Children from three years up want a robot figure that seems to train. It should shuffle across a hard floor, pump the dumbbells in its fists, play music and flash lights in its eyes, shoulders and chest. Face down on its toes and dumbbells, it should also do push-ups. The product is a battery-driven walking toy robot with dumbbells. The dumbbells must stay nearly upright as they move. One finger control chooses off, exercise, or walking with moving arms.

Children will push the arms about while they run, and nothing may break. A parent changes the cells, and a cell put in backwards must do no harm. The toy is used indoors and dry.

The maker is a toy firm with its own toolroom, plastics moulding, decoration, sewing and assembly lines. Its suppliers cover metalwork, rubber, wire goods, electronics, motors, fasteners and packaging.

| Subject | Target or limit |
|---|---|
| Yearly volume | 100,000 |
| Height; width | 300 mm; 180 mm at most |
| Depth, arms in any position | 200 mm at most |
| Mass with cells | 650 g at most |
| Supply | 4.5 V from AA cells, each up to 14.5 x 50.5 mm |
| Walking speed, smooth hard floor | 40 mm/s at least |
| Dumbbells | 15 g in each hand, moved at least 20 mm, 40 times a minute |
| Press up or down on a fist | arm gives way at 5 N or less, within its range |
| Leg forced at the ankle | 70 N fore and aft; 30 N sideways |
| Fist forced sideways | 25 N |
| Safety | EN 71-1; nothing removable by hand fits the small-parts cylinder (31.7 mm across); cells reached only with a tool |

# The design

**What the toy has to push**

I plan on 545 g with cells, so the weight is 5.3 N. Walking needs little force. Push-ups need the most from the arm drive, and a child's hands need the most from the structure. At a fist I design for 30 N sideways, a little over the brief.

**Walking without balancing**

A real step puts all the weight on one foot. The hips are 57 mm apart, and the inner edge of each foot stops about 6 mm short of the middle, so the body would have to sway at every step. I let it shuffle instead. Both feet stay on the floor, on rollers that turn only forward. The foot pushed back locks, and the other rolls on.

Two cranks of 3.5 mm radius, half a turn apart, rock the legs through levers 27 mm long. That is asin(3.5/27) = 7.4° each way. With 110 mm from hip to ankle, a stride is 28.6 mm. A foot fixed to its leg would lift one of its rollers, 49 mm apart, by 6 mm. So a link 18 mm behind each leg makes a parallelogram that keeps the sole flat. Its eyes have 0.15 mm of play, which lets the trunk nod by 0.15/18, about half a degree, either way.

I estimate 0.02 N m at the walk crank, which with the mean lever is 0.02/0.0035 x 27/110 = 1.4 N at the foot. The pushing foot carries about 2.7 N, so it needs a friction coefficient of 0.52. Bare plastic rollers would slip, so they get rubber tyres.

**Arms that lift, and give way**

A stiff elbow would tip the dumbbell as far as the arm swings. A second parallelogram, with cranks of 7 mm radius at shoulder and elbow, keeps the forearm at one angle. A crank of 3.5 mm drives a rocker of 11.3 mm through a rod, and the upper arm swings 36°. At 43 mm from the shoulder that moves the fist 27 mm.

For push-ups I consider a hinged waist. It would need a third drive and would cut the shell in two. The shoulders can do the work with the trunk rigid, though a child must lay the toy down and pick it up.

A rigid shoulder would send every shove into the gears. A plain friction joint would let the arms drift apart. I use sprung face teeth: 16 at the shoulder, in clicks of 22.5°, and 12 at the elbow, in clicks of 30°. Springs of 18 N and 21 N should let them slip at about 0.22 and 0.16 N m. At the fist the elbow then gives way at 0.16/0.054 = 3 N. The shoulder's spring, disc and hub all sit on the rocker's tube behind a snap ring, so the thrust rubs on nothing that stands still.

**Two small motors**

One motor would need a gear shift to leave the legs still during exercise. Two motors with the same gears need only a switch. At 4.5 V a size 130 motor gives about 0.7 mN m at 6,800 rpm. Three gear stages, at 38:1, would turn the crank at 180 rpm with about 0.02 N m, too fast and too weak. Four stages (11:34, 10:34, 10:34, 10:36) make 128.6:1. At 65% efficiency that gives 0.058 N m at 53 rpm, and 0.19 N m stalled.

Even if the arms carried the whole weight in a push-up, the crank would need 5.3 x 0.043 x 3.5/11.3 = 0.07 N m at mid-stroke. That is above the rating but well under stall. The legs get 0.058/0.0035 x 0.027 = 0.45 N m at the hips, or 4 N at the foot against 1.4 N needed.

At stall the last gear mesh carries 0.19/0.009 = 21 N over 5.1 mm of face, with module 0.5 teeth in acetal. A forced leg loads the walk crank more: up to 70 x 110/23.5 = 328 N on a 5 mm pin, where it passes nearest the hip. With 1.7 mm of overhang and the pin cored for its screw, bending is about 46 MPa. Acetal yields at about 65 MPa, but the pin's root is drawn sharp, so it still needs a small fillet.

**Chassis and shells**

Both motors lie across a gearbox of two glass-filled nylon halves. It also holds the 4 mm steel hip shaft, the link shaft and the fixed hollow shoulder posts, so the whole drive can be built before the shell closes. Leg levers, links, posts and elbow cranks are also glass-filled nylon, for stiffness. Gears, rods, rockers and rollers are acetal, for sliding. The shoulder's clutch disc is nylon between acetal pieces.

At 100,000 a year the plastic is injection moulded. The shells of head, torso and limbs are ABS with walls of mostly 1.6 mm, split along a seam so that each half draws straight from its mould. Bosses carry draft and are tied to walls where they stand close. Lenses, visor and eye plate are polycarbonate. Contacts are stamped and tyres compression moulded. The two output shafts are sawn from hexagon steel.

Motors, speaker, switch, LEDs, steel pins, screws, snap rings and washers are bought.

**Cells, dumbbells and leads**

The three cells go on the back. There they largely balance the dumbbells: 69 g at 37 mm behind the shoulder line against 30 g at up to 94 mm in front. The door has two hooks and a captive screw. Low ribs keep the flat end of a reversed cell off its contact.

Each dumbbell head is 33 mm across, too wide for the cylinder. The bar is locked into one head by a welded cap and snaps into the other, so it never comes free by itself.

One board on the front of the gearbox carries the switch and eight sockets. Leads from the back pass the arm rod in a duct. Shoulder leads run through the hollow posts with slack, then join the eye leads in a trough walled off from the gears. Each motor has a resettable fuse that holds 0.25 A and trips at 0.5 A; the motor stalls at 0.65 A.

**Building and opening it**

Pins, gears and motors go into the right gearbox half, and the left half closes over them. Cranks, shafts and board follow, then finished legs and arms. This chassis drops into the torso rear beside the speaker, then comes the head. All eight plugs go in from the front before the torso front closes with five screws from behind. The battery box is screwed on, its leads are soldered, and its contacts are staked. For repair, the box comes off first and then the five screws.

**Check against the brief**

- Volume: the processes suit 100,000 a year; cavities and cycle times are still to be worked out.
- Height 267 mm, width 156 mm: met.
- Depth: met, about 177 mm with one arm fully forward and the other forced fully back.
- Mass: 545 g estimated, met on paper; to be weighed.
- Supply: met, three AA cells. At 15 mm pitch, 14.7 mm deep and 50.9 mm long, their bays take 14.5 x 50.5 mm.
- Speed: 57 mm a turn at 53 rpm is 50 mm/s. If the ratchets lose a full tooth at each stride, 2.6 mm, about 46 mm/s remains. Met on paper.
- Dumbbells: stroke and pace met, 27 mm at 53 a minute, held 6° off upright. By their drawn volumes they weigh about 13.5 g each, short of 15 g, so the heads need thicker walls. The vertical rise is only about 10 mm in the lower working click and 19 mm in the upper.
- Fist pressed up or down: 3 N estimated with the forearm level; to be tested. Two clicks down it takes 5 N, and steeper more, so I must ask the buyer whether the limit covers those positions.
- 70 N fore and aft at an ankle: not met, as the last walk gears would lose teeth; to be tested once the clutch is in.
- 30 N sideways at an ankle, 25 N at a fist: to be tested.
- Small parts and tool access: the dumbbells and door meet them; the whole toy is to be tested to EN 71-1.
- Reversed cell: ribs break the circuit; to be tested.
- Push-ups, sound and lights: to be tested.
- One control: the knob has its three places, but the controller's program, which must run both motors for walking, isn't in the model yet.

Some weak spots remain. The soles clear the floor by only 1.2 mm, so carpet will stop it. The walk drive has no slip clutch: a fuse cuts off a stalled motor, but 70 N on an ankle at mid-stroke puts up to 328 x 3.5/9 = 128 N on the last gear mesh, six times the load at stall. With a form factor of about 3, that is 128 x 3/(5.1 x 0.5) = 150 MPa in a tooth, over twice what acetal bears, so this one can't stay: before release the walk drive needs a clutch that slips a little above the 0.19 N m of stall, and room for it in the gearbox. The model still lacks both. At the rear end of a stride the shin should clear the toe cap by about 1 mm, less with worn joints; if a worn sample touches, the cap must be lowered. Arms pushed to their end stops must be clicked back by the motor, at an estimated 0.15 of its 0.19 N m. That takes about 0.5 A, at which the fuse trips if it lasts. So the shoulder springs must be softened: a push-up asks at most 5.3 x 0.043/2 = 0.11 N m of each clutch, half its slip.

design.py (build123d, millimetres) builds the pieces and their assembly, and ends with product, the parts list, where each made piece names the folder of its shop programs. Its other words: bodies: what moves as one, the first standing still; joins: how the copies of a body hold; joints: a tree, each at 0 in the pose drawn; flexible: thin and springy; stops: copies that meet at the end of a range; loops: pins that close a linkage; couples: gears, screws, belts and cables; followers: pushed along until they touch; rolls: how it runs on the floor; springs: their two ends; cables: drawn only; order: each copy with the way it comes from, and how far; show: about six seconds of the product at work; set: formed after fitting; along: threaded on before the wire is fixed; yearly: how many are made in a year; spec: the ratings, loads, sizes and flows of such a product; drives: what moves each axis; tools: tool points with their payload. Part 1 of 4:

FILE: design.py
"""Walking toy robot with dumbbells: two motors, a shuffling gait and arms that keep their forearms level."""

import math
from functools import cache

from build123d import *


def polar(radius, degrees, about=(0, 0)):
    return about[0] + radius * math.cos(math.radians(degrees)), about[1] + radius * math.sin(math.radians(degrees))


def lean(height, degrees):
    return height * math.tan(math.radians(degrees))


def flipped(points):
    return [(-p[0], *p[1:]) for p in points]


def both(points):
    """A symmetric outline from its +x half."""
    return list(points) + flipped([p for p in points if p[0]])[::-1]


def each_side(outline):
    return outline, flipped(outline)


def oblong(u0, u1, v0, v1):
    return [(u0, v0), (u1, v0), (u1, v1), (u0, v1)]


# Shells are drawn lying on their seam, with heights along Z, the way the mould opens.
# Head and torso: (x, z, depth from the seam). Limbs: (y, z, width from the seam).
# A pair (outer, inner) or (front, rear) gives a size for each half.
OUTER, INNER = 0, 1
FRONT, REAR = 0, 1
LEFT, RIGHT = SIDES = 1, -1  # along x
DOWN = (0, 0, -1)
WALL = 1.6
RECESS = 0.5  # of sunk panels
DRAFT = 1.5
CORE_DRAFT = 0.6  # bosses, ribs and wells
SHUT_OFF = 3  # where the halves of a mould meet through an opening
FACET_ANGLE = 17  # neighbouring facets of armour differ by this much at least
BELOW = -1  # bodies start this far under the seam
PLAY = 0.2  # on the diameter, in running fits
CLOSE = 0.15  # the same in the ankle's parallelogram, whose play lets the trunk nod
TIGHT = 0.08  # on the diameter, in press fits
GATE_FLAT = 0.4  # on a rim that lies in a seat: room for the stub of the gate

# Screws and their bosses
SCREW_D, SCREW_L, SCREW_HEAD = 2.3, 8, 4.4
FLANGE_SCREW_L, FLANGE_SCREW_HEAD = 6, 7  # these keep rods, links and elbow cranks on their pins
PILOT, SCREW_HOLE = 1.8, 2.6
BOSS_D, SPIGOT = 4.4, 1.2  # the boss runs on past the seam and centres the other half
WELL_D, WELL_BOSS, WELL_FLOOR, WELL_TIE = 5, 7.2, 2.6, 6.4

# Head
SKULL = [(0, 214.6), (8, 215), (15.8, 217.8), (20.6, 224), (22.8, 233), (23, 243), (20, 253), (14.5, 260.5), (7.5, 264.5), (0, 265.5)]
SKULL_DEEP, SKULL_APEX = (29, 25), (0, 232)
VISOR_WINDOW = [(0, 231.6), (3, 230.8), (7, 228.9), (18, 230.4), (19.8, 234.7), (19, 239.7)]
VISOR_END, VISOR_END_DEEP = oblong(18, 25, 231.5, 239.4), 15.3
MASK = [(0, 216), (12, 217), (17, 228), (17, 234), (0, 234)]
BROW = [(21, 241), (21, 244), (17, 248), (10, 252), (0, 253.5)]
BRIM_WIDE, BRIM_Z = 22.3, (239.2, 243)
CHEEK, CHEEK_EDGE = oblong(12, 30, 217, 254), [(221.5, 17.5), (227, 20), (245, 13.5), (253.7, 3)]  # height and depth of its front edge
CROWN_WIDE, CROWN_Z, CREST_WIDE, CREST_Z = 13, (250, 228), 6, 259.8
SMILE = [(0, 220.4), (3.6, 222.6), (3.2, 223.3), (0, 221.5)]
CHEEK_STEP = [(12.3, 221.5), (16, 221.5), (17.5, 226.5), (12.6, 225.3)]
EAR_Z = 240.5
EAR = [(0, 14), (12.5, 14), (11.5, 22.5), (9.3, 25.2), (6, 26), (5.4, 26.8), (0, 27.1)]
EAR_RIBS_Z = (238, 240.5, 243, 245.5)
NECK, NECK_Z = [(0, 10.5), (8, 10), (12, 5.5), (12.5, BELOW)], (210.4, 212)  # section and flange
HEAD_SCREWS = [(0, 257), (0, 223.5)]
EYE, EYE_D, EYE_DEEP = (9.4, 235), 8, 9
EYE_PLATE_AT, EYE_PLATE_T = 12, 1.4  # depth of its front face
EYE_PLATE = [(17, 227.5), (18.8, 232), (18.8, 241), (11, 248.5)]
EYE_SCREWS = [(-8, 245), (8, 245)]
VISOR_Z, VISOR_T = (227, 242), 1.2

# Torso: each block is (outline on the seam, front crown, rear crown), +x half only
BACK = 28.3  # the flat of the back
SIDE_X, SHOULDER_Z, NECK_SEAT = 37.5, 204, 213.7
CHEST = ([(25.5, 160.5), (29, 171), (32.5, 184), (32.5, 206), (17, NECK_SEAT)],
         [(11, 161.5, 30), (22, 162, 26.5), (24.8, 162, 21), (14, 178, 32), (26, 176, 26.5), (30, 203, 21), (15, 207, 32), (15, 213, 21)],
         [(22, 162, BACK), (29, 184, BACK), (29, 205, BACK), (16, 212.8, BACK)])
WAIST = ([(25.3, 146), (25.3, 166)], [(16, 147, 24.7), (16, 165, 24.7), (24, 147, 17), (24, 165, 17)], [(19, 147, 26), (19, 165, 26), (24.5, 147, 19), (24.5, 165, 19)])
BELT = ([(30.3, 133.5), (31.2, 137), (29, 149), (27, 151.3)],
        [(18, 134.2, 25), (19, 149, 25.5), (17, 150.6, 24), (30, 137, 15), (27.8, 149, 15), (28.5, 134, 14.5)],
        [(26, 135, 27), (26, 146, 27), (23, 150.4, 27), (30.3, 137, 22), (29.4, 134.4, 22)])
GROIN = [(0, 100), (13, 107.3), (13, 149)]
GROIN_WIDE, GROIN_ROWS = 11.7, [(98, (9, 6)), (106, (19, 13)), (114, (25, 18)), (124, (28.8, 22)), (137, (30.2, 23.5)), (151, (30.3, 24))]  # height, and depth front and rear
PEC = ([(14, 170), (33, 182), (SIDE_X, 186), (SIDE_X, 207), (31, 210.7), (14, 204)],
       [(15, 171.5, 31), (21, 187, 34), (23, 203, 34), (31, 210, 25), (36.5, 207, 24), (35.5, 186, 22.5), (33, 197, 28.5), (27, 182, 29.5)],
       [(16, 173, 20), (35.5, 187, 18), (36, 206, 18), (30, 209.5, 19), (16, 203, 20)])
YOKE = ([(26, 188), (SIDE_X, 188), (SIDE_X, 219.5), (26, 219.5)],
        [(27, 219, 12), (37, 219, 12), (27, 215.5, 17.5), (36.9, 215.5, 17.5), (27, 207, 21), (36.8, 207, 21), (27, 189, 18), (36.8, 189, 18)],
        [(27, 219, 10), (37, 219, 10), (27, 212, 16), (36.9, 212, 16), (27, 189, 16), (36.9, 189, 16)])
COLLAR = ([(19.5, 210), (19.5, 217.5), (25, 226.3), (34, 226.3), (37, 219), (37, 210)],
          [(25.5, 225.8, 9.5), (33.6, 225.8, 10), (21.5, 219.5, 13), (36, 219.5, 13), (21, 211, 13), (36, 211, 13)],
          [(26, 225.4, 24), (33, 225.4, 24), (22, 218, 26.5), (34, 218, 26.5), (21, 211, 26.5), (34, 211, 26.5)])
SLOPE = ([(15, 204), (15, 214.3), (20.5, 218.7), (31, 218.7), (31, 204)],
         [(16, 213.8, 23), (21, 218.2, 15), (30.5, 218.2, 14.3), (17, 207.5, 31), (30, 207.5, 23.9)],
         [(16, 213.8, 22), (21, 218, 22), (30.4, 218, 22), (17, 205, 22), (30.4, 205, 22)])
SKIRT = ([(32.3, 127), (38.3, 127), (35.7, 149), (29.5, 149), (31.5, 134)],
         [(33, 127.5, 15), (37.7, 127.5, 15), (32.2, 134, 18), (36.8, 134, 18), (30.3, 148, 16), (35.2, 148, 16)],
         [(33, 127.3, 4), (38, 127.3, 4), (30, 148.5, 6), (35.4, 148.5, 6)])
SKIRT_TOP = ([(24, 153), (35.8, 153), (37, 141), (24, 141)],
             [(24.4, 152.5, 12), (35.3, 152.5, 12), (36.5, 141.5, 12), (24.4, 141.5, 12)],
             [(24.4, 152.6, 7), (35.4, 152.6, 7), (36.7, 141.5, 4), (24.4, 141.5, 7)])
SKIRT_POCKET = oblong(22, 34, 143, 151.3)
SKIRT_ROOT, SKIRT_ROOM = oblong(26, 33.5, 134.3, 148.5), [(31, 146.6), (34.3, 146.6), (36.4, 128.6), (31, 128.6)]
WING = ([(8, 149.5), (22, 149.5), (17.3, 130.5), (12, 126.5), (8, 126.5)], [(9, 148.7, 28.5), (20.8, 148.7, 27), (9, 135, 29), (17.3, 135, 27.5), (9, 127.5, 24), (16, 130.8, 23)])
WING_STEP = [(14.5, 139), (19, 139), (17, 132.5), (13.3, 131.5)]
SHIELD = ([(0, 209), (12, 208), (20, 205.5), (25.3, 202), (24.2, 190), (20.5, 177), (16.3, 165), (12.3, 158), (7, 154.5)],
          [(0, 208, 34), (12, 207, 33), (20, 204.5, 32), (0, 204.5, 47), (12, 203.4, 46), (20, 201, 44), (24, 199.5, 43), (22.8, 190, 43), (10.8, 159, 42), (6, 156, 42)])
SHIELD_R, SHIELD_TILT = 56, 13.5  # its face is a cylinder that leans forward
LENS_Z, LENS_DEEP, LENS_D, BEZEL_D = 184, 39, 23, 30  # the shield's face at the middle of the lens
KEYHOLE = [(7.5, 158), (13, 171), (16, 182), (15.5, 191), (11, 197.5), (5, 200.2), (0, 200.6)]
SHIELD_SLOT = [(13.5, 191.3), (15, 189.5), (20.8, 195), (19.3, 197)]
SHIELD_BADGE, SHIELD_TAB = [(3.4, 201), (5.2, 205.5)], [(6, 159.5), (4, 166.5)]
PEC_VENT = [(24.5, 189), (25.5, 196), (31.5, 198), (32.2, 192), (26, 184)]
FLANK_VENT = [(17.3, 166), (19, 164), (22, 164), (23, 166), (24.6, 175), (21, 172.5)]
HOSE, HOSE_D = ((27, 215.3, 16.5), (19.5, 207.5, 29)), 4.6
NECK_PLATE = [(3.2, 207.2), (6.5, 212.8)]
WAIST_RIB = oblong(16.5, 21.5, 150, 162)
BELT_GROOVES = [(8, 139.6), (7.3, 135.6), (6.5, 131.6)]  # half length, height
GROIN_STUDS_Z, GROIN_STRIP = (120, 115.3, 110.8), [(2.6, 108.2), (3, 122.8)]
GROIN_CHEVRON, GROIN_GROOVE = [(0, 125.6), (5.6, 129.4), (5, 130.3), (0, 126.9)], oblong(7.6, 8.5, 108.5, 125.5)
COLLAR_TAB, WAIST_RIVET = [(7.6, 209), (12, 209.8), (10.2, 212), (8.4, 212)], (23, 157)
SWITCH_PLATE, SWITCH_PLATE_DEEP = [(6, 140.8), (8.4, 143), (8.4, 159.4)], 33.2
BEZEL_SEAMS = 10
KNOB_Z, KNOB_D, KNOB_TRAVEL = 150.2, 7.4, 4  # the middle of its slot
KNOB_SEAT, KNOB_TOP, SLIDER = 28.3, 35.5, (10, 16, 1.2)
LEG_GAP, LEG_GAP_DEEP = oblong(-29.4, 29.4, 125.7, 136.5), (18.5, 23.2)  # the belt is open underneath
PASSAGES = [(oblong(20, 29.2, 203, 209.5), 20.3), (oblong(5, 12, 133, 147), 25.3), (oblong(5, 11.4, 128.6, 135), 22), ([(14, 181), (21.6, 182), (24.4, 192), (25, 201), (14, 201)], 31.9),
            ([(13, 175), (18.4, 175.5), (20.6, 179), (21, 184), (13, 184)], 30.9)]  # between the rooms of neighbouring blocks, with their depths; the rear has the first only
TORSO_SCREWS = both([(0, 112), (31.5, 188), (29.3, 221.5)])
LENS_SEAT, LENS_FLANGE, LENS_RIM, LENS_GRID, LENS_SCREWS = 31, 1.4, 25.4, 2.4, both([(12.5, 195.5)])
SPEAKER_Z, SPEAKER_SEAT, POD_D, POD_DEEP = 139, 28.7, 33.6, 31.5
BOX_SCREWS = both([(26.6, 183), (25.5, 200)])
WIRE_HOLES, WIRE_HOLE_D = [(25.9, 191), (-22.4, 173.5)], 3.4  # for the cells' minus and plus leads
DUCT_D, DUCT_END, DUCT_SLIT = 5.4, 6, 1.2  # a slit tube in line with the first takes the leads past the arm rod

# Leg
HIP_Z, ANKLE, ANKLE_D = 137, (0, 27), 5
LEG_SEAM = 28.5
LINK_Y = 18  # the ankle link's pivots lie this far behind the leg's
LINK_BOW, LINK_BENDS, LINK_WIDE = 8.3, (9, 79), 5.4  # between these distances from its top it runs further forward, to pass the knee
LINK_X0, LINK_X1 = 19.9, 22.7  # levers, links and rods lie between these planes
HIP_POST = [(-16.2, 117), (-13, 131.2), (9, 131.2), (16, 128), (17.4, 117)]
THIGH_ROWS = [(82, -24, 8, (10, 13)), (92, -25.5, 10, (13, 15.5)), (104, -26, 12, (14, 16)), (116, -23.5, 12, (13, 16)), (128, -16, 12, (10, 15.5))]
THIGH_PLATE = [(-28, 86.5), (-16, 87), (-8, 90), (-7.5, 96), (3, 100), (8, 106), (7, 117), (2, 122), (-10, 124.5), (-28, 123.5)]
THIGH_PANEL = [(-11, 101), (3.5, 107), (1, 118), (-10, 119.5)]
THIGH_STUD, THIGH_SLOT, THIGH_GROOVE = (-5.9, 113.7), oblong(-9.2, -7.6, 107.5, 112), oblong(11, 24, 117, 118)
THIGH_BACK = [(-10, 96), (23, 96), (23, 119), (20, 123), (-10, 123)]
THIGH_RIBS = [oblong(4, 23, 88.5, 93.7), oblong(4, 22.5, 77.5, 86.2)]
KNEE_CORE = [(-17, 48), (-19, 80), (-18, 104), (18.5, 104), (18.5, 48)]
KNEE_CAP, KNEE_CAP_R, KNEE_CAP_WIDE = (-10, 74), 14.5, 7.5
KNEE_DOME = [(-14, 74), (-10, 83), (-1, 88), (9, 86), (17, 79), (20.5, 69), (17, 58.5), (9, 53.5), (-1, 55.5), (-10, 64)]
KNEE_DOME_HIGH = (20, 18.5)
KNEE_PANEL = [(5, 66), (15, 66), (12, 75), (6.5, 80.5), (-0.5, 80), (4, 73.5)]
KNEE_APEX, KNEE_RIBS, KNEE_PINS = (6, 69.5), (143, 162, 181), [(6.6, 67.8), (12.4, 67.8)]
KNEE_HUB, KNEE_HUB_D, KNEE_HUB_HIGH = (7, 72), 14, 14.5
GUARD_VENT = [(-19, 59.5), (-13, 59), (-12, 61.5), (-20, 62)]
GUARD_ROWS = [(44, -25, 0, 11.5), (52, -24.2, 0, 11), (60, -24.7, 0, 10.5), (67, -26.3, 0, 10), (73, -28.5, 0, 9.5)]
GUARD_PLATE = [(-30, 45), (-6, 45), (-6, 65), (-14, 65.5), (-19, 66.5), (-24, 69.5), (-30, 71)]
SHIN_ROWS = [(16, -39, 36, (25, 21)), (27, -35.2, 36, (23.3, 19.3)), (37, -30.8, 32, (21.3, 17.3)), (48, -25.3, 26, (18, 14.7)), (58, -19, 21, (14.5, 12))]
SHIN_PLATE = [(-40, 28.8), (-8, 20.2), (-2, 30), (-2, 54.5), (-17, 52), (-28, 48)]
SHIN_ROOM = [(-40, 10), (44, 10), (44, 52.6), (-2, 52.6), (-16.5, 50.2), (-28, 46), (-40, 40)]
SHIN_BAND = [(-40, 37.5), (-15.5, 29.2), (-15.5, 30.2), (-40, 38.5)]
HEM_PLATE, HEM_PLATE_WIDE = [(-40, 31), (-28, 27.8), (-28, 31.8), (-40, 35)], 4
CALF_ROWS = [(2, -21, 38, (21, 19)), (15, -25, 41, (29, 24)), (28, -24.5, 40, (28.3, 23.3)), (42, -20.5, 34, (24.5, 20.5)), (55, -17, 26, (18.7, 15.2)), (68, -16, 20, (12, 10.3))]
CALF_PLATE = [(-14, 21.8), (-2, 12), (9, 7.5), (18, 8.7), (27, 14), (44, 24), (44, 64), (-13, 65), (-9, 56), (-9.5, 46), (-13, 35)]
CALF_ROOM = [(-12, 3), (44, 3), (44, 62), (13, 62.4), (9, 65), (1, 65), (-3, 63.2), (-9, 62.6), (-7.5, 56), (-8, 46), (-12, 33)]
GUARD_ROOT = (-20.3, 66.3)
CALF_NOTCH, CALF_STUDS = [(1, 56.5), (4, 48.5), (14, 48.5), (15, 56.5)], [(6.5, 53, 17.9), (11.7, 53, 17.5)]
CALF_STEP, CALF_GROOVE, FIN_GROOVE = oblong(0, 16, 49.4, 50.2), [(23, 30), (24.2, 30), (21.4, 46), (20.2, 46)], oblong(0, 22, 35.2, 36)
CALF_FIN = [(12, 14), (18, 19), (20, 30), (15, 42), (9, 47), (4, 41), (1.5, 31), (5, 21)]
FIN_HIGH, FIN_RIDGE = 34, [(21, 22), (31, 32), (34.5, 32.5), (48, 21.5), (58, 12)]
HIP_GAP = oblong(-7, 17, 124.5, 134)  # lever and link leave the hip post here
CALF_SCOOP = [(2.5, 24), (5, 16), (11, 12), (18, 14), (21, 21), (20.5, 27), (2.5, 27)]
CALF_RIVETS = [(12.5, 17.5), (18.5, 17.5)]
LEG_SCREWS = [(-15.5, 102.5), (-13, 27), (18, 115), (30, 33)]
LEVER_PEGS, PEG_D = (17, 46), 4  # under the hip
LEVER_WIDE, LEVER_FLANGE, LEVER_RAMPS = 11.4, 2, (-44, -20, 6, 12)  # a channel; along it from the hip, its flanges rise, run level and fall

# Foot: each block is (outline on the seam, crown); the inner half is narrower
FOOT_SEAM, FOOT_NARROW, SOLE_Z = 29, (1, 0.89), 1.2
TOE = ([(-50, 3), (-47.5, SOLE_Z), (-30, SOLE_Z), (-30, 16), (-45.5, 16)], [(-49, 3.3, 12.7), (-46.8, 1.8, 12.7), (-45, 15.3, 12), (-31, 15.3, 12), (-31, 1.8, 12.7)])
TOE_SIDE = ([(-48, 3), (-46, SOLE_Z), (-26, SOLE_Z), (-26, 14.6), (-43.5, 14.6)], [(-47, 3, 14), (-42, 2.2, 21.5), (-37.5, 13.8, 20.5), (-42.5, 14.2, 14), (-27, 14, 21), (-27, 2.2, 22)])
INSTEP = ([(-41, SOLE_Z), (3, SOLE_Z), (3, 5), (-13, 19.6), (-31, 19.6), (-37, 14)],
          [(-39, 2.2, 20), (-33.5, 2.2, 25.5), (-26.5, 18.5, 22.3), (-31, 18.5, 17), (-14, 18.5, 22), (-3, 2.2, 25.5)])
INSTEP_PANEL = [(-27, 5), (-9, 5), (-15.5, 15.3), (-24.5, 15.3)]
TOE_RIB = ([(-42, 8), (-42, 14.5), (-38, 19), (-31, 21.5), (-20, 22), (-20, 8)], [(-41, 14, 14), (-37.5, 18.3, 14), (-30.5, 21, 14), (-21, 21.4, 14), (-21, 9, 14), (-41, 9, 14)])
TOE_CAP = ([(-44.5, 8), (-44.5, 16), (-41.5, 20), (-36, 21.7), (-29, 22.3), (-21, 22.3), (-21, 8)],
           [(-43.8, 16, 8), (-41, 19.5, 8), (-35.8, 21.1, 8), (-29, 21.8, 8), (-22, 21.8, 8), (-22, 9, 8.6), (-43.8, 9, 8.6)])  # its top runs clear under the shin's hem
ANKLE_COLLAR = ([(-26, 14), (-26, 29), (-19, 29), (-19, 14)], [(-25.3, 15, 7), (-25.3, 28.6, 7), (-22, 28.5, 12), (-22, 15, 12), (-19.5, 28.5, 12), (-19.5, 15, 12)])
ANKLE_TOWER, TOWER_WIDE = [(-7.5, 10), (-7.5, 31), (-4, 34.6), (14, 34.6), (23.3, 31.5), (24, 10)], 6
ARCH = ([(-20, SOLE_Z), (36, SOLE_Z), (36, 10), (31, 17.5), (-20, 17.5)], [(-19, 2, 18.5), (35, 2, 18.5), (-19, 16.5, 15), (28, 16.5, 12), (34, 10, 15)])
HEEL = ([(26, SOLE_Z), (40, SOLE_Z), (41.5, 3), (38.5, 10.5), (30, 11.5)], [(29, 2.2, 24.5), (38, 2.2, 25), (36.5, 8, 22), (33, 8, 22), (32, 11, 15), (37.5, 10, 15)])
WELT, WELT_WIDE = oblong(-8, 32, SOLE_Z, 3.4), 24
FOOT_SCREWS = [(-43, 6.5), (7, 8.5)]

# Rollers
TYRE_D, TYRE_WIDE, DRUM_D, TYRE_STRETCH = 13, 5, 8.8, 0.3
ROLLERS_Y = (-30, 19)
RATCHET_D, RATCHET_ROOT, RATCHET_WIDE, RATCHET_TEETH = 11.4, 9.4, 3, 16
PAWL_AT, PAWL_HUB, PAWL_TOOTH = (8.5, 5.5), 4, 70  # its axle from the roller's, and the angle of the tooth that it holds
PAWL_WEIGHT, PAWL_LIFT = oblong(-5, 0, 0.7, 2), 14  # a paddle over the tyres, and the angle at which it meets a rib of the foot
AXLE_D, AXLE_L = 2, 20  # ISO 2338 pins, also in the gearbox

# Upper arm, hanging from the shoulder axis
ARM_SEAM, UPPER_ARM = 54, 43
ARM_GAP = 0.5  # to the torso
PAULDRON_AT, PAULDRON_R, PAULDRON_HIGH = (0, -2), 20.5, 21
PAULDRON_ROOT = [(20.4, 4), (19.6, 9), (18, 14), (17.2, 16)]  # radius and height toward the torso
PAULDRON_CUT = [(-26, 24), (26, 24), (26, -13), (14.4, -12), (13, -4.5), (-7, -4.5), (-8.5, -9), (-13.5, -15), (-13.5, -26), (-26, -26)]
BICEPS = [(-14.5, 1), (-14.5, -27), (12, -27), (15, -20), (15, 1)]
BICEPS_HIGH = (13, 11)
HOSE_PLATE = ([(-12, 0.5), (-12, -26.5), (10.5, -26.5), (10.5, 0.5)], [(-8, 0, 18.3), (-8, -23, 16.4), (8, -23, 16.4), (8, 0, 18.3), (-11.5, -26, 10), (10, -26, 10)])
ARM_HOSES_Y, ARM_HOSE_D, ARM_HOSE_Z = (-4, 4), 4.4, (-8, -10.3, -12.6, -14.9, -17.2, -19.5)
SHOULDER_KNOB = [(0, -5), (7.2, -4.4), (7.2, -2.2), (6, -2), (6, 3.6), (7, 3.9), (6.6, 6), (4.5, 7.8), (0, 8.5)]
SHOULDER_KNOB_HIGH, SHOULDER_KNOB_RIB = 16.8, oblong(-0.7, 0.7, -2.6, 4.4)
LAMP_ANGLE, LAMP_R, LAMP_D, LAMP_RING = 169, 21.5, 14, 21  # the shoulder lens faces forward and a little up
LAMP_AT, LAMP_FLANGE, LAMP_BOSS = 18, 1.2, 3
ELBOW_R, ELBOW_HIGH, ELBOW_DISC, ELBOW_DISC_HIGH = 12.5, (5.6, 5), 18.5, 8
ELBOW_NECK = [(-11, -43), (-11, -21), (14, -21), (12, -43)]
ARM_SCREWS = [(-7, -22), (-12.2, -8.6)]

# Forearm, reaching forward from the elbow axis
FOREARM_SEAM, FOREARM, FOREARM_TILT = 60, 54, 6
FOREARM_SHAPE = [(14.5, 0), (12, 7), (3, 12), (-12, 13.8), (-27, 12.3), (-38, 8.8), (-45, 0)]
FOREARM_HIGH = (13, 9.5)
FOREARM_BAND = ([(-42, -6), (-8, -6.5), (-8, 6.5), (-42, 6)], [(-41, -4.6, 11), (-41, 4.6, 11), (-9, -5.2, 14.6), (-9, 5.2, 14.6)])
ELBOW_PLATE, ELBOW_KNOB, ELBOW_KNOB_R = [(12, 0), (7, 5), (-3, 7.3), (-16, 6.6)], (-5, 0, 12.3), 5.6
CUFF, CUFF_HIGH = oblong(-46, -39, -9.8, 9.8), (12, 10.5)
FIST_WIDE, FIST_HIGH, FIST_FRONT, FINGERS, KNUCKLE_R = 9.3, 20, -66.5, 4, 5.5
HAND_PLATE = ([(-60, -9.6), (-47, -9.6), (-47, 9.6), (-60, 9.6)], [(-58.5, -8.8, 10), (-58.5, 8.8, 10), (-56, -4, 12.6), (-56, 4, 12.6), (-49, -4, 12.6), (-49, 4, 12.6), (-48, -8.8, 10), (-48, 8.8, 10)])
THUMB = [(-59, 0.5), (-49.5, 0.5), (-49.5, 7), (-52, 9.3), (-59, 9.3)]
VEINS = ([(-38, -2.5), (-30, -2.5), (-24, 4), (-21, 4), (-21, 5.8), (-25, 5.8), (-31, -0.7), (-38, -0.7)],
         [(-38, -5.3), (-28.4, -5.3), (-22.6, 0.8), (-21, 0.8), (-21, 2.5), (-23.4, 2.5), (-29.2, -3.6), (-38, -3.6)])
FINGERTIPS, CUFF_BLOCK, BAND_BLOCK = oblong(-54, -49.5, -9, -2.5), oblong(-44.3, -40.7, -8, -3.6), oblong(-38.4, -35, -4.3, 4.3)
ELBOW_SLOT, ELBOW_GROOVE = oblong(1.2, 6, -1, 1), [(2, 7.6), (3, 7.4), (0, 14), (-1, 14)]
FOREARM_SCREWS = [(-44.5, 0), (-18, 0)]

# Dumbbell
PLATES, PLATE_T, TIP_D, TIP_L = (33, 26.8, 22, 17), 5, 7, 4
PLATE_DRAFT = 6  # the plates are slightly conical
BAR_D, BAR_SEAT, GRIP = 7, 6, 20.4
BAR_SLIT, BARB, BARB_WIDE = (2.8, 11.5), 0.45, 4.4  # one end of the bar is a pair of prongs
BAR_FLANGE, BAR_STEM = (9.4, 1.6), 3.4  # the other is shut in its head
CAP_D, CAP_T, CAP_SEAT = 26, 1.4, 1.3
WELD_RIDGE = (12.2, 0.6, 0.4)  # radius, width and height of the energy director

# Inside the arm
ELBOW_TEETH, ELBOW_TOOTH, ELBOW_BORE, ELBOW_X, ELBOW_BACK = 12, 1.3, 6.4, 61, 63.2  # the elbow's clutch
ELBOW_HUB, ELBOW_END, ELBOW_PLATE_R = 14.6, 65, 8.6  # the crank's hub and the forearm's tube run in the upper arm, and the crank's plate keeps them there
ELBOW_CLUTCH_D, ELBOW_KEYS, ELBOW_SEAT, ELBOW_POST_X = 10.2, 11.8, 70, 57.6  # the disc and the size across its keys; the spring's seat; the end of the post in its middle
ELBOW_SPRING_D, ELBOW_SPRING_WIRE, ELBOW_SPRING_COILS, ELBOW_SPRING_FREE = 9.6, 0.9, 2.5, 12
ELBOW_STOPS = (-9.5, 137.5)  # the forearm's angle from square to the upper arm: shut, and forced open
CRANK_E, CRANK_ANGLE, CRANK_END, CRANK_T = 7, -FOREARM_TILT - 360 / ELBOW_TEETH, 3.2, 2  # the parallelogram that keeps the forearm level
ARM_LINK_X, ARM_PIN = (53, 55.5), 4
LINK_GUIDE, LINK_GUIDE_Z = (4.6, 5.9), ((-34.6, -6.8), (-36.6, -22))  # a rib of each half runs along the link, up to the eye that could slip off toward it
ARM_RIB_ANGLE, ARM_RIB_GAP, ARM_RIB_T, ARM_RIB_ENDS = 65, 0.3, 1.8, (-7, 24)  # the rib from elbow to biceps passes the elbow crank's plate at a tangent; lengths count from there
ARM_RIB_KEEL, ARM_RIB_RAMPS = 3, (1.5, 9, 20)  # how far it passes the seam, and where it starts to rise, runs level and falls
ARM_STOPS = (0, -68)  # the upper arm's angle from hanging
LUG_R, LUG_WIDE, LUG_X = 14.2, 10.4, (32.9, 35.1)  # on the hub: it meets a rib of the torso at each of these angles
HUB_D, HUB_KEY, HUB_FLANGE, HUB_FLANGE_X, HUB_SEAT, HUB_SCREWS = 21.2, 16, 23.6, 35.3, 41, both([(8.3, 0)])
POST_D, POST_HEAD, POST_FLATS, POST_BORE, POST_END, POST_COLLAR = 7, 9.4, 6, 4.2, 11.5, 39.8  # the bore passes a 3 mm LED or a JST SH plug
CLUTCH_TEETH, CLUTCH_TOOTH, CLUTCH_BORE, CLUTCH_X, CLUTCH_BACK = 16, 1.4, 19, 32.2, 29
ROCKER_TUBE, TUBE_END, ROCKER_KEYS, KEY_WIDE = 10.4, 39.5, 11.8, 2  # four keys, and the size across them
RING_X, RING_GROOVE, RING_D, RING_T, RING_GAP = 37.5, 9.5, 12.1, 1, 2  # snap ring SW 10, on the end of the rocker's tube
SPRING_D, SPRING_WIRE, SPRING_COILS, SPRING_FREE = 14.4, 1.1, 2.5, 16.5

# Gearbox and linkage, in (y, z)
MODULE, MOTOR_TEETH, PINION_TEETH, WHEEL_TEETH, OUTPUT_TEETH, SHIFT, BACKLASH = 0.5, 11, 10, 34, 36, 0.3, 0.08
MESHES = [(OUTPUT_TEETH, PINION_TEETH), (WHEEL_TEETH, PINION_TEETH), (WHEEL_TEETH, PINION_TEETH), (WHEEL_TEETH, MOTOR_TEETH)]  # from the output up
WALK_SHAFT, WALK_TRAIN = (0, HIP_Z + 27), (3, -91, -151, -171.5)  # the output, and the way from each axis to the next, up to the motor
LIFT_SHAFT, LIFT_TRAIN = (14.8, 177), (87, 109, -133, -173)
CASE = [(-18.7, 138), (-13, 133.2), (19.5, 133.2), (22, 135.7), (22, 160), (26.2, 176), (26.2, 208.6), (24.7, 210.1), (-16.4, 210.1), (-18.7, 207.8)]
CASE_X, CASE_WALL, GEAR_BOSS = 16.5, 1.4, 3.9
CASE_SCREWS = [(-14.8, 172.8), (18.2, 142.8), (22.4, 206.4)]
CASE_RIBS = ([(140.5, 18.7), (205, 18.7)], [(159, 22)])  # height, and the case's depth there
TROUGH, TROUGH_WALL = [(-24, 201.6), (0.8, 201.6), (2.4, 203.4), (2.4, 215), (-24, 215)], 1.3  # open above and in front: the lamps' leads lie in it, walled off from the gears
CRADLE_HORNS = 4.6  # a motor's cradle reaches this far past its axis, toward the gears
WHEEL_X, WHEEL_T, PINION_L = (1.2, 7.7, 14.2), 2, 7  # the +x face of each compound gear, from the output up
OUTPUT_X, MOTOR_X, MOTOR_PINION_X = (-7.3, -2.2), 10, (11.8, 14.8)
HEX_FLATS, HEX_L = 4, 32
CRANK_R, CRANK_DISC, CRANK_X, CRANK_HUB, CRANK_PIN, PIN_END = 3.5, 12.4, (8.6, 16.8, 19.6), 8, 5, 23
ROCKER_R, ROCKER_HUB_R, ROCKER_PIN, ROD_L, EYE_WALL = 11.3, 7.5, 4.4, 27.5, 1.4
HIP_SHAFT, LINK_SHAFT, HIP_END = (4, 60), (3, 55), 28  # ISO 2338 pins, and where the torso takes the first
RETAINER_X, RETAINER_D, RETAINER_T = 25.8, 7.6, 0.3  # a push-on washer on each end of the second

WALK_POSE, ROCKER_POSE = -50, -11
CLICKS = {LEFT: 1, RIGHT: 2}  # each arm is set forward by so many teeth of its clutch

# Battery box
CELL_D, CELL_L, CELL_PITCH, CELL_Z = 14.3, 50.3, 15, 186  # IEC R6 (AA), 14.5 x 50.5 at most
BOX = [(6, 156.3), (11, 153), (31, 153), (35.5, 158), (35.5, 212), (32, 215.8)]
BOX_DEEP, BOX_WALL, DOOR_CUP, DOOR_SCREW = 16.2, 1.5, 2.9, (28, 176)
HOOKS_Z, HOOK_WIDE, HOOK_X, HOOK_T, HOOK_CATCH, HOOK_PLAY = (169, 201), 8, -33.7, 1.4, 1.3, 0.2  # the door hooks into two slots of the wall opposite its screw
CAPTIVE_D, CAPTIVE_L, CAPTIVE_THREAD, CAPTIVE_WAIST, CAPTIVE_HEAD = 3, 10, 4, 2.2, (5.6, 2.4)  # M3, waisted to DIN 7964
INSERT_D, INSERT_L = 4, 4
CONTACT_T, CONTACT_HIGH, CONTACT_BEND, CONTACT_GAP, CONTACT_PLAY = 0.25, 14.3, 1, 52.8, 0.14
LEAF_ROOT, LEAF_WIDE, LEAF_TIP, SOLDER_HOLE = 2.5, 8, 2.5, 1.2  # along the strip, from the axis of the cell whose plus bears on it
CONTACT_ENDS = {"bridge": -9.5, "plus": -9.5, "minus": -2.2}
CELL_ROOM = 50.9  # a rib stops the cell here, before it oversets the leaf
STAKE_WIDE, STAKE_HIGH, STAKE_REACH, NOTCH_WIDE = 1.3, 1.9, 1, 2  # a peg of the box is melted over into a notch in each contact
STAKE_AT = {"bridge": -3.8, "plus": -3.8, "minus": 0}  # out of the way of the cell's plus

# Board
BOARD_AT, BOARD_T = 21.1, 1.2  # depth of its rear face
BOARD = [(8, 142.8), (8, 158), (15.7, 161), (15.7, 196)]
BOARD_SCREWS, BOARD_RESTS = both([(10, 165)]), [(7, 143.3), (14, 192)]  # into the gearbox, which also bears it on two ribs: half length, height
SOCKET_HIGH = 1.5  # the sockets' mouths over its face
SOCKETS = {"battery": ((1, 0), (10.6, 182.4)), "speaker": ((1, 0), (12.3, 174.5)), "lift motor": ((-1, 0), (-12.3, 183.7)), "walk motor": ((-1, 0), (-12.3, 177.4)),
           "left shoulder": ((0, 1), (9.6, 192.6)), "left eye": ((0, 1), (3.2, 192.6)), "right eye": ((0, 1), (-3.2, 192.6)), "right shoulder": ((0, 1), (-9.6, 192.6))}  # JST PH and SH: the way each faces, and its place
WIRE_D = 0.8

# Bought units
LED_D = (3, 5)
MOTOR_KNURL = (2.05, 12)  # straight, drawn as it stands in the pinion
MOTOR_D, MOTOR_FLATS, MOTOR_L, MOTOR_CAP, MOTOR_BOSS, MOTOR_SHAFT, MOTOR_TABS = 20.1, 15.1, 25, 5, (6.1, 1.6), (2, 9), (6.6, 3)  # size 130
SPEAKER_D, SPEAKER_H, SPEAKER_RIM, SPEAKER_GASKET, SPEAKER_TRAY, SPEAKER_FLOOR, SPEAKER_CUP = 28, 5, 2, 0.6, 2.6, 22, 13.5
SWITCH, SWITCH_LEVER, SWITCH_PINS, SWITCH_LEGS = (10.6, 4.4, 4.5), (2, 1.5, 4), (-3, -1, 1, 3), (-5.1, 5.1)


# ---------------------------------------------------------------- plain bodies

def hexagon(flats, at=(0, 0), turn=0):
    return [polar(flats / math.sqrt(3), turn + 60 * k, at) for k in range(6)]


def shrunk(outline, by):
    """The outline with every side moved inward."""
    corners = [complex(*p) for p in outline]
    way = math.copysign(1, sum((a.conjugate() * b).imag for a, b in zip(corners, corners[1:] + corners[:1])))
    moved = []
    for before, here, after in zip(corners[-1:] + corners[:-1], corners, corners[1:] + corners[:1]):
        n, m = (1j * way * side / abs(side) for side in (here - before, after - here))
        point = here + by * (n + m) / (1 + (n.conjugate() * m).real)
        moved.append((point.real, point.imag))
    return moved


def pad(outline, top, base=BELOW, draft=DRAFT, bevel=0, wall=0):
    """A drafted extrusion of a polygon."""
    top, start = top - wall, max(base, 0)
    levels = [(base, 0), (top - bevel, 0), (top, bevel)] if bevel else [(base, 0), (top, 0)]
    rings = [[(*p, z) for p in shrunk(outline, wall + edge + lean(z - start, draft))] for z, edge in levels]
    sides = [(a[k - 1], a[k], b[k], b[k - 1]) for a, b in zip(rings, rings[1:]) for k in range(len(outline))]
    return Solid(Shell([Face(Wire.make_polygon(corners)) for corners in (rings[0], *sides, rings[-1])]))


def post(at, d, start, end, draft=0):
    """A round post or hole along Z, d across at its start; with draft it narrows toward its end."""
    base = Plane((*at, start), x_dir=(0.8, 0.6, 0), z_dir=(0, 0, end - start))
    length = abs(end - start)
    return Solid.make_cone(d / 2, d / 2 - lean(length, draft), length, base) if draft else Solid.make_cylinder(d / 2, length, base)


def keyed(d, keys, grown, start, end, draft=0, turn=0):
    """A round body with four keys, this size across them; grown, the hole that it slides in."""
    long, wide = (keys + grown) / 2, (KEY_WIDE + grown) / 2
    bars = [pad(oblong(-long, long, -wide, wide), end - start, 0, draft).rotate(Axis.Z, turn + angle).translate((0, 0, start)) for angle in (0, 90)]
    return post((0, 0), d + grown, start, end, draft) + bars


def turned(profile, at=Plane.XY):
    """A body of revolution about the plane's normal from (radius, height) corners."""
    face = Face(Wire.make_polygon([(r, 0, h) for r, h in profile]))
    return Solid.revolve(face, 360, Axis.Z).moved(at.location)


def facets(outline, crown, wall=0, edge=0):
    """A convex block of armour: its outline on the seam, drafted up to the corner points of its crown."""
    with BuildPart():
        hull = ConvexPolyhedron([(u, v, z) for u, v, *_ in (*outline, *crown) for z in (-3, 0)] + list(crown))
    box = hull.bounding_box()
    block = Solid.make_box(box.size.X + 8, box.size.Y + 8, box.max.Z + 4 - BELOW + 2 * edge, Plane((box.min.X - 4, box.min.Y - 4, BELOW - 2 * edge)))
    roofs = []
    for face in hull.faces().sort_by(SortBy.AREA, reverse=True):
        point, normal = face.center(), face.normal_at()
        if abs(normal.Z) < lean(1, DRAFT):
            point, normal = point + Vector(0, 0, -point.Z), Vector(normal.X, normal.Y, lean(1, DRAFT)).normalized()
        elif normal.Z < 0 or any(area > face.area + 0.01 and normal.get_angle(way) < FACET_ANGLE for area, way in roofs):
            continue
        else:
            roofs.append((face.area, normal))
        block = block.split(Plane(point - normal * (wall + edge), z_dir=normal), Keep.BOTTOM)
    return block.offset_3d([], edge) if edge else block


def dome(outline, height, fullness=2, apex=None, wall=0):
    """A smooth dome over a closed curve; fullness 2 is elliptic, and more is squarer."""
    outline, height = shrunk(outline, wall), height - wall
    apex = apex or [sum(p[k] for p in outline) / len(outline) for k in (0, 1)]
    rings = []
    for degrees in (-8, 6, 20, 34, 48, 61, 73, 84):
        run, rise = polar(1, degrees)
        size = (run ** fullness + max(rise, 0) ** fullness) ** (-1 / fullness)
        scale_ = run * size * (1 - 0.05 * rise) if rise > 0 else 1 - 0.05 * rise
        points = [(apex[0] + (u - apex[0]) * scale_, apex[1] + (v - apex[1]) * scale_, height * rise * size) for u, v in outline]
        rings.append(Wire([Edge.make_spline(points, periodic=True)]))
    return Solid.make_loft(rings)


def mound(rows, fullness=2.5, wall=0):
    """A smooth half body through rows (v, u from, u to, height), lofted along Y."""
    rings = []
    for k, (v, u0, u1, height) in enumerate(rows):
        a, b = rows[max(k - 1, 0)], rows[min(k + 1, len(rows) - 1)]
        inset = [wall * math.hypot(1, (b[i] - a[i]) / (b[0] - a[0])) for i in (1, 2, 3)]
        u0, u1, height = u0 + inset[0], u1 - inset[1], height - inset[2]
        points = []
        for degrees in range(-6, 187, 16):
            run, rise = polar(1, degrees)
            size = (abs(run) ** fullness + max(rise, 0) ** fullness) ** (-1 / fullness)
            across = run * size if rise > 0 else math.copysign(1, run)
            points.append(((u0 + u1) / 2 + (u1 - u0) / 2 * across * (1 - 0.04 * rise), v, height * rise * size))
        rings.append(Wire([Edge.make_spline(points, parameters=list(range(len(points)))), Edge.make_line(points[-1], points[0])]))
    return Solid.make_loft(rings)


def ball(at, radius):
    return Solid.make_sphere(radius, Plane(at, x_dir=(0, 0, -1), z_dir=(0.6, 0.8, 0)))


def within(body, *limits):
    for limit in limits:
        body = Compound(body.intersect(limit).solids())
    return body


def raised(proud, outline, base=BELOW):
    """A panel: what an outline takes out of a body that stands proud of the shell."""
    return within(proud, pad(outline, 60, base, 1))


def sunk(shallow, outline, base=0.5):
    """A recess: what lies within an outline over a body that stays under the shell's face."""
    return pad(outline, 60, base, -1) - shallow


def screw_bosses(places, height=45):
    """Bosses that hang from the wall of the half which the screws bite into."""
    return [post(at, BOSS_D, 0, height, -CORE_DRAFT) for at in places]


def tie(at, angle, wide=BOSS_D - 1, base=0):
    """Joins a boss fully to the wall that lies this way, so that the mould needs no fin of steel."""
    return pad(oblong(0, 9, -wide / 2, wide / 2), 50, base, -CORE_DRAFT).rotate(Axis.Z, angle).translate((*at, 0))


def screw_spigots(places):
    return [post(at, BOSS_D, 0, -SPIGOT, DRAFT) - post(at, PILOT + 0.06, BELOW - 1, 1, CORE_DRAFT) for at in places]


def pilots(places, depths):
    return [post(at, PILOT + 0.06, BELOW - 1, depth, CORE_DRAFT) for at, depth in zip(places, depths)]


def wells(places):
    """Counterbores in the half that the screw heads bear on."""
    return [post(at, WELL_D, WELL_FLOOR, 50, -CORE_DRAFT) for at in places]


def well_bosses(places):
    return [post(at, WELL_BOSS, 0, 50, -CORE_DRAFT) for at in places]


def well_holes(places):
    steps = [(0, BELOW - 1), ((BOSS_D + PLAY) / 2, BELOW - 1), ((BOSS_D + PLAY) / 2, SPIGOT), (SCREW_HOLE / 2, SPIGOT), (SCREW_HOLE / 2, WELL_FLOOR + 0.5), (0, WELL_FLOOR + 0.5)]
    return [turned(steps, Plane((*at, 0))) for at in places]


def half_shell(skin, room, pegs=()):
    """A moulded half: its outer body less the room inside, cut off at the seam, with the pegs that pass the seam."""
    with BuildPart() as shell:
        add(skin)
        add(room, mode=Mode.SUBTRACT)
        split(bisect_by=Plane.XY, keep=Keep.TOP)
        if pegs:
            add(pegs)
    return shell.part


# ---------------------------------------------------------------- head

@cache
def skull(side, wall):
    return dome(both(SKULL), SKULL_DEEP[side], 2.4, SKULL_APEX, wall)


def neck(grow, low, high):
    """The neck's polygonal section, which keys the head to the torso."""
    outline = shrunk(both([(u, max(h, BELOW - 2)) if h > 0 else (u + 0.2, BELOW - 2) for u, h in NECK]), -grow)
    prism = pad(outline, high - low + 2, 0, 0).moved(Plane((0, high + 1, 0), x_dir=(1, 0, 0), z_dir=(0, -1, 0)).location)
    return within(prism, pad(oblong(-20, 20, low, high), 20, BELOW - 1, CORE_DRAFT))


def ears(wall):
    profile = [(r - wall * (r > 0), h - wall) for r, h in (EAR[:4] + [(0, EAR[3][1] + 0.5)] if wall else EAR)]
    return [turned(profile, Plane((0, EAR_Z, 0), x_dir=(0, 0, -1), z_dir=(way, 0, 0))) for way in (1, -1)]


def ear_groove(z, way):
    return ConvexPolyhedron([(way * x, z + dz, h) for x, h in ((25.2, 5.5), (28, 5.5), (22.6, 12), (28, 12)) for dz in ((0,) if x < 26 else (-1.4, 1.4))], mode=Mode.PRIVATE)


@cache
def head_skin(side):
    cheeks = [facets(outline, [(u, z, deep) for u, _ in outline[:2] for z, deep in CHEEK_EDGE]) if side == FRONT else pad(outline, 60) for outline in each_side(CHEEK)]
    with BuildPart() as head:
        add([skull(side, 0), raised(skull(side, -0.5), oblong(-CROWN_WIDE, CROWN_WIDE, CROWN_Z[side], 270)), *(within(skull(side, -1.1), cheek) for cheek in cheeks)])
        add([*ears(0), neck(0, NECK_Z[0] + 0.5, 220), neck(2, *NECK_Z)])
        if side == FRONT:
            crest = raised(dome(both(SKULL), SKULL_DEEP[side], 2.6, SKULL_APEX, -1.7), oblong(-CREST_WIDE, CREST_WIDE, CREST_Z, 270))
            brim = raised(dome(both(SKULL), SKULL_DEEP[side] + 2.4, 2.3, (0, 240), -1.6), oblong(-BRIM_WIDE, BRIM_WIDE, *BRIM_Z))
            add([crest, brim, raised(skull(side, -0.8), both(MASK), 8), raised(skull(side, -1.4), both(BROW)), *(raised(skull(side, -1.6), step, 8) for step in each_side(CHEEK_STEP))])
            add([sunk(skull(side, -0.2), both(SMILE), 15), *(pad(outline, 30, VISOR_END_DEEP, -3) for outline in each_side(VISOR_END)), *(ear_groove(z, way) for z in EAR_RIBS_Z for way in (1, -1))], mode=Mode.SUBTRACT)
        else:
            add(wells(HEAD_SCREWS), mode=Mode.SUBTRACT)
    return head.part


@cache
def head_room(side):
    with BuildPart() as room:
        add(skull(side, WALL))
        add([*ears(WALL), neck(-WALL, NECK_Z[0] - 1, 221)])
        if side == FRONT:
            add(pad(both(VISOR_WINDOW), 38, EYE_PLATE_AT - 4, 1))
            add(screw_bosses(HEAD_SCREWS) + [post(at, BOSS_D, EYE_PLATE_AT, 40, -CORE_DRAFT) for at in EYE_SCREWS], mode=Mode.SUBTRACT)
            add(pilots(HEAD_SCREWS, (16, 19)) + [post(at, PILOT, EYE_PLATE_AT - 1, EYE_PLATE_AT + 9, CORE_DRAFT) for at in EYE_SCREWS])
        else:
            add(well_bosses(HEAD_SCREWS), mode=Mode.SUBTRACT)
            add(well_holes(HEAD_SCREWS))
    return room.part


@cache
def make_helmet_front():
    return half_shell(head_skin(FRONT), head_room(FRONT), screw_spigots(HEAD_SCREWS))


@cache
def make_helmet_rear():
    return half_shell(head_skin(REAR), head_room(REAR))


@cache
def visor_skin():
    with BuildPart() as visor:
        add(raised(skull(FRONT, WALL + 0.1), oblong(-24, 24, *VISOR_Z), EYE_PLATE_AT + BELOW))
        add(raised(skull(FRONT, 0.5), shrunk(both(VISOR_WINDOW), 0.3), EYE_PLATE_AT + BELOW / 2))  # fills the window
    return visor.part.translate((0, 0, -EYE_PLATE_AT))


@cache
def visor_room():
    return raised(skull(FRONT, WALL + 0.1 + VISOR_T), shrunk(oblong(-24, 24, *VISOR_Z), VISOR_T), EYE_PLATE_AT + 2 * BELOW).translate((0, 0, -EYE_PLATE_AT))


@cache
def make_visor():
    return half_shell(visor_skin(), visor_room())


@cache
def make_eye_plate():
    """Translucent plate with two eye barrels; a 5 mm LED is glued into each from behind."""
    r, top = EYE_D / 2, EYE_PLATE_T + EYE_DEEP
    barrel = [(0, 0), (r + 0.2, 0), (r, top - 0.5), (r - 0.5, top), (r - 1.2, top), (r - 1.6, top - 0.7), (1.7, top - 0.7), (1.3, top), (0, top + 0.2)]
    with BuildPart() as plate:
        add(pad(both(EYE_PLATE), EYE_PLATE_T, 0))
        add([turned(barrel, Plane((*at, 0))) for at in both([EYE])])
        add([pad(oblong(x - 1.8, x + 1.8, z - 0.7, z + 0.7), EYE_PLATE_T + 1.6, 0.5, 5) for x in (-15, 15) for z in (229.8, 232.5, 235, 237.5, 240)])  # ribs, which centre the visor
        add(pad(both([(1, 230), (0.7, 239)]), top - 3, 0.5))
        add([post(at, LED_D[1] + PLAY + 0.1, -1, 8, CORE_DRAFT) for at in both([EYE])] + [post(at, SCREW_HOLE, -1, 3) for at in EYE_SCREWS], mode=Mode.SUBTRACT)
    return plate.part


# ---------------------------------------------------------------- torso

def middle(block, side, wall=0, edge=0):
    return facets(both(block[0]), both(block[1 + side]), wall, edge)


def flanks(block, side, wall=0, edge=0):
    one = facets(block[0], block[1 + side], wall, edge)
    return [one, one.mirror(Plane.YZ)]


def shield_face():
    """The plane that touches the shield at the middle of the lens."""
    rise, run = polar(1, SHIELD_TILT)
    return Plane((0, LENS_Z, LENS_DEEP), x_dir=(1, 0, 0), z_dir=(0, -run, rise))


def shield_curve(wall):
    face = shield_face()
    return Solid.make_cylinder(SHIELD_R - wall, 120, Plane(face.origin - face.z_dir * SHIELD_R - face.y_dir * 60, x_dir=-face.z_dir, z_dir=face.y_dir))


@cache
def groin(side, wall):
    return within(mound([(z, -GROIN_WIDE, GROIN_WIDE, deep[side]) for z, deep in GROIN_ROWS], 4.5, wall), pad(both(GROIN), 40, wall=wall))


def torso_blocks(side, wall):
    """The armour blocks of one half; with wall, the room inside them."""
    edge = 0 if wall else 1
    blocks = [middle(CHEST, side, wall, edge), middle(WAIST, side, wall), middle(BELT, side, wall, edge), groin(side, wall)]
    blocks += [body for block, rounded in ((PEC, edge), (YOKE, 0), (COLLAR, edge), (SLOPE, 0)) for body in flanks(block, side, wall, rounded * (side == FRONT))]
    if side == FRONT:
        return [*blocks, within(middle(SHIELD, FRONT, wall), shield_curve(wall)), *flanks(WING, FRONT, wall)]
    return [*blocks, post((0, SPEAKER_Z), POD_D - 2 * wall, BELOW, SPEAKER_SEAT if wall else POD_DEEP, 1)]

def hoses():
    ends = [(Vector(start), Vector(end)) for start, end in each_side(HOSE)]
    profile = lambda length: [(0, -2), (1.8, -1.6), (HOSE_D / 2 + 0.4, 0), (HOSE_D / 2 + 0.4, 1.6), (HOSE_D / 2, 2), (HOSE_D / 2, length - 2), (1.2, length + 1.5), (0, length + 2)]
    return [turned(profile((end - start).length), Plane(start, x_dir=(end - start).cross((end - start).cross(Vector(0, 0, 1))), z_dir=end - start)) for start, end in ends]


def bezel():
    """The dish round the chest lens, with its radial seams."""
    dish = turned([(0, -2.6), (LENS_D / 2, -2.6), (BEZEL_D / 2 - 0.5, -1.2), (BEZEL_D / 2 + 0.3, 2), (0, 2)])
    seam = ConvexPolyhedron([(r, v, z + 2 * abs(v)) for r, z in ((LENS_D / 2 - 1, -3.2), (BEZEL_D / 2 - 0.7, -1.55)) for v in (-0.5, 0, 0.5)], mode=Mode.PRIVATE)
    return shield_face().location * (dish + [seam.rotate(Axis.Z, 360 * k / BEZEL_SEAMS) for k in range(BEZEL_SEAMS)])


@cache
def torso_skin(side):
    with BuildPart() as torso:
        add(torso_blocks(side, 0) + flanks(SKIRT, side) + flanks(SKIRT_TOP, side) + [pad(outline, (15, 4.5)[side]) for outline in each_side(SKIRT_ROOT)])
        if side == FRONT:
            panels = [raised(shield_curve(-0.7), both(KEYHOLE), 25), raised(shield_curve(-0.5), both(SHIELD_BADGE), 25), raised(middle(CHEST, FRONT, -0.9), both(NECK_PLATE), 15)]
            panels += [raised(middle(WAIST, FRONT, -1), outline, 10) for outline in each_side(WAIST_RIB)]
            panels += [raised(wing, outline, 20) for wing, outline in zip(flanks(WING, FRONT, -0.7), each_side(WING_STEP))]
            panels += [raised(middle(CHEST, FRONT, -0.7), outline, 15) for outline in each_side(COLLAR_TAB)] + [post(at, 2.4, 10, 19.6, 2) for at in both([WAIST_RIVET])]
            add([*panels, pad(both(SWITCH_PLATE), SWITCH_PLATE_DEEP, 20, bevel=0.7), *hoses()])
            recesses = [sunk(shield_curve(RECESS), outline, 28) for outline in each_side(SHIELD_SLOT)] + [sunk(shield_curve(0.1), both(SHIELD_TAB), 28)]
            recesses += [sunk(pec, outline, 20) for pec, outline in zip(flanks(PEC, FRONT, RECESS), each_side(PEC_VENT))]
            recesses += [sunk(middle(CHEST, FRONT, RECESS), outline, 20) for outline in each_side(FLANK_VENT)]
            recesses += [sunk(groin(FRONT, RECESS), oblong(-half, half, z - 0.5, z + 0.5), 26) for half, z in BELT_GROOVES]
            recesses += [sunk(groin(FRONT, RECESS), outline, 14) for outline in (both(GROIN_CHEVRON), *each_side(GROIN_GROOVE))]
            add([bezel(), *recesses, sunk(groin(FRONT, RECESS), both(GROIN_STRIP), 14) - [post((0, z), 3.8, 14, 35, 1) for z in GROIN_STUDS_Z]], mode=Mode.SUBTRACT)
        else:
            add(wells(TORSO_SCREWS) + [post(at, PILOT + 0.08, BACK + 1, BACK - 7.2, CORE_DRAFT) for at in BOX_SCREWS], mode=Mode.SUBTRACT)
    return torso.part


def across(at, d, x0, x1):
    """A round seat along X that lies on the seam at this height."""
    return Solid.make_cylinder(d / 2, abs(x1 - x0), Plane((x0, at, 0), x_dir=(0, 0, -1), z_dir=(x1 - x0, 0, 0)))


def arm_stop(side):
    """The rib that the hub's lug meets: under it in front when the arm hangs, over it behind when the arm is up."""
    clear, half = HUB_FLANGE / 2 + 0.4, LUG_WIDE / 2
    if side == FRONT:
        return pad(oblong(LUG_X[0], SIDE_X, SHOULDER_Z - half - 3.4, SHOULDER_Z - half), 30, math.sqrt(clear ** 2 - half ** 2), -CORE_DRAFT)
    flank = Plane((0, SHOULDER_Z, 0), z_dir=(0, *polar(1, -ARM_STOPS[1]))).offset(half)
    return pad(oblong(LUG_X[0], SIDE_X, SHOULDER_Z + clear, SHOULDER_Z + LUG_R + 1), 30, -3, -CORE_DRAFT).split(flank, Keep.TOP)


@cache
def torso_room(side):
    with BuildPart() as room:
        gap = LEG_GAP_DEEP[side]
        add([*torso_blocks(side, WALL), pad(LEG_GAP, gap, draft=SHUT_OFF), within(middle(BELT, side, WALL + 0.1).translate((0, -1, 0)), pad(oblong(-35, 35, LEG_GAP[0][1], HIP_Z + 1), gap))])
        add([pad(outline, top[side], draft=SHUT_OFF) for pocket, top in ((SKIRT_ROOM, (13.5, 2.5)), (SKIRT_POCKET, (10.4, 3.5))) for outline in each_side(pocket)])
        add([pad(outline, top) for passage, top in PASSAGES[:(None, 1)[side]] for outline in each_side(passage)])
        solid = [pad(outline, 45, draft=-CORE_DRAFT) for outline in each_side(oblong(HIP_END, 31, HIP_Z - 3.2, HIP_Z + 3.4))]
        ties = [(TORSO_SCREWS[1], -54), (TORSO_SCREWS[2], 90)] + [(TORSO_SCREWS[1], 0), (TORSO_SCREWS[2], 30), (TORSO_SCREWS[2], 150)] * (side == REAR)
        ties = [tie(at, angle, (BOSS_D - 1, WELL_TIE)[side]) for at, angle in ties] + [tie(BOX_SCREWS[1], 0, base=BACK - 8.6)] * (side == REAR)
        solid += [body for rib in (*ties, arm_stop(side)) for body in (rib, rib.mirror(Plane.YZ))]
        for z, deep in CASE_RIBS[side]:  # these hold the gearbox
            rib = pad(oblong(9, CASE_X + 2.5, z - 0.65, z + 0.65), 50, deep - 3, -CORE_DRAFT) - pad(oblong(0, CASE_X + 0.4, z - 3, z + 3), deep, 0, 1)
            solid += [rib, rib.mirror(Plane.YZ)]
        seats = [neck(PLAY / 2, NECK_Z[1] - 1, NECK_SEAT + 0.5), neck(2.3, NECK_Z[0] - 2, NECK_Z[1] + 0.1), across(HIP_Z, HIP_SHAFT[0] + 0.1, -HIP_SHAFT[1] / 2 - 0.2, HIP_SHAFT[1] / 2 + 0.2)]
        seats += [across(SHOULDER_Z, HUB_D + 0.3, way * 33, way * (SIDE_X + 0.3)) for way in SIDES]
        if side == FRONT:
            solid += [shield_face().location * turned([(0, -4.2), (LENS_D / 2 + 0.6, -4.2), (BEZEL_D / 2 + 0.5, -2.8), (BEZEL_D / 2 + 2, 1), (0, 1)]), *screw_bosses(TORSO_SCREWS)]
            solid += [post(at, BOSS_D, LENS_SEAT, 50, -CORE_DRAFT) for at in LENS_SCREWS]
            seats += pilots(TORSO_SCREWS, (18, 18, 8, 8, 18)) + [post(at, PILOT + 0.04, LENS_SEAT - 1, LENS_SEAT + 7.4, CORE_DRAFT) for at in LENS_SCREWS]
            wide, long = SLIDER[0] / 2 + 0.5, (SLIDER[1] + KNOB_TRAVEL) / 2 + 0.5
            seats += [post((0, LENS_Z), LENS_D + 0.4, LENS_SEAT - 2, 42, 1), pad(oblong(-wide, wide, KNOB_Z - long, KNOB_Z + long), KNOB_SEAT, 19)]
        else:
            solid += well_bosses(TORSO_SCREWS) + [post(at, BOSS_D, BACK - 8.6, 40, -CORE_DRAFT) for at in BOX_SCREWS]
            (x, z), plus = flipped(WIRE_HOLES)
            solid += [post((x, z), DUCT_D, DUCT_END, 40, -CORE_DRAFT), tie((x, z), 190, DUCT_D - 2, DUCT_END)]
            grille = [(0, SPEAKER_Z)] + [polar(r, 360 * k / n, (0, SPEAKER_Z)) for r, n in ((4.7, 6), (9.4, 12)) for k in range(n)]
            seats += [*well_holes(TORSO_SCREWS), post(plus, WIRE_HOLE_D + 0.2, BACK - 3, BACK + 0.5, 2), post((x, z), WIRE_HOLE_D + 0.1, DUCT_END - 1, BACK + 0.5, CORE_DRAFT)]
            seats += [pad(oblong(x - DUCT_SLIT / 2 - 0.2, x + DUCT_SLIT / 2 + 0.2, z - DUCT_D / 2 - 1, z), BACK - WALL, DUCT_END - 1, CORE_DRAFT)]
            seats += [post((0, SPEAKER_Z), SPEAKER_D - 2 * SPEAKER_RIM, SPEAKER_SEAT - 1, POD_DEEP - WALL, 3), *(post(at, 3.3, SPEAKER_SEAT, POD_DEEP + 0.5, 2) for at in grille)]
        add([across(SHOULDER_Z, 2 * LUG_R + 0.8, way * (LUG_X[0] - 0.8), way * (LUG_X[1] + 0.3)) for way in SIDES])  # the hub's lug turns here
        add(solid, mode=Mode.SUBTRACT)
        add(seats)
        if side == FRONT:
            with BuildSketch(Plane.XY.offset(KNOB_SEAT - 1)):
                with Locations((0, KNOB_Z)):
                    SlotOverall(KNOB_D + KNOB_TRAVEL + 0.5, KNOB_D + 0.5, rotation=90)
            extrude(amount=SWITCH_PLATE_DEEP - KNOB_SEAT + 1.5, taper=1)
    return room.part


@cache
def make_torso_front():
    return half_shell(torso_skin(FRONT), torso_room(FRONT), screw_spigots(TORSO_SCREWS))


@cache
def make_torso_rear():
    return half_shell(torso_skin(REAR), torso_room(REAR))
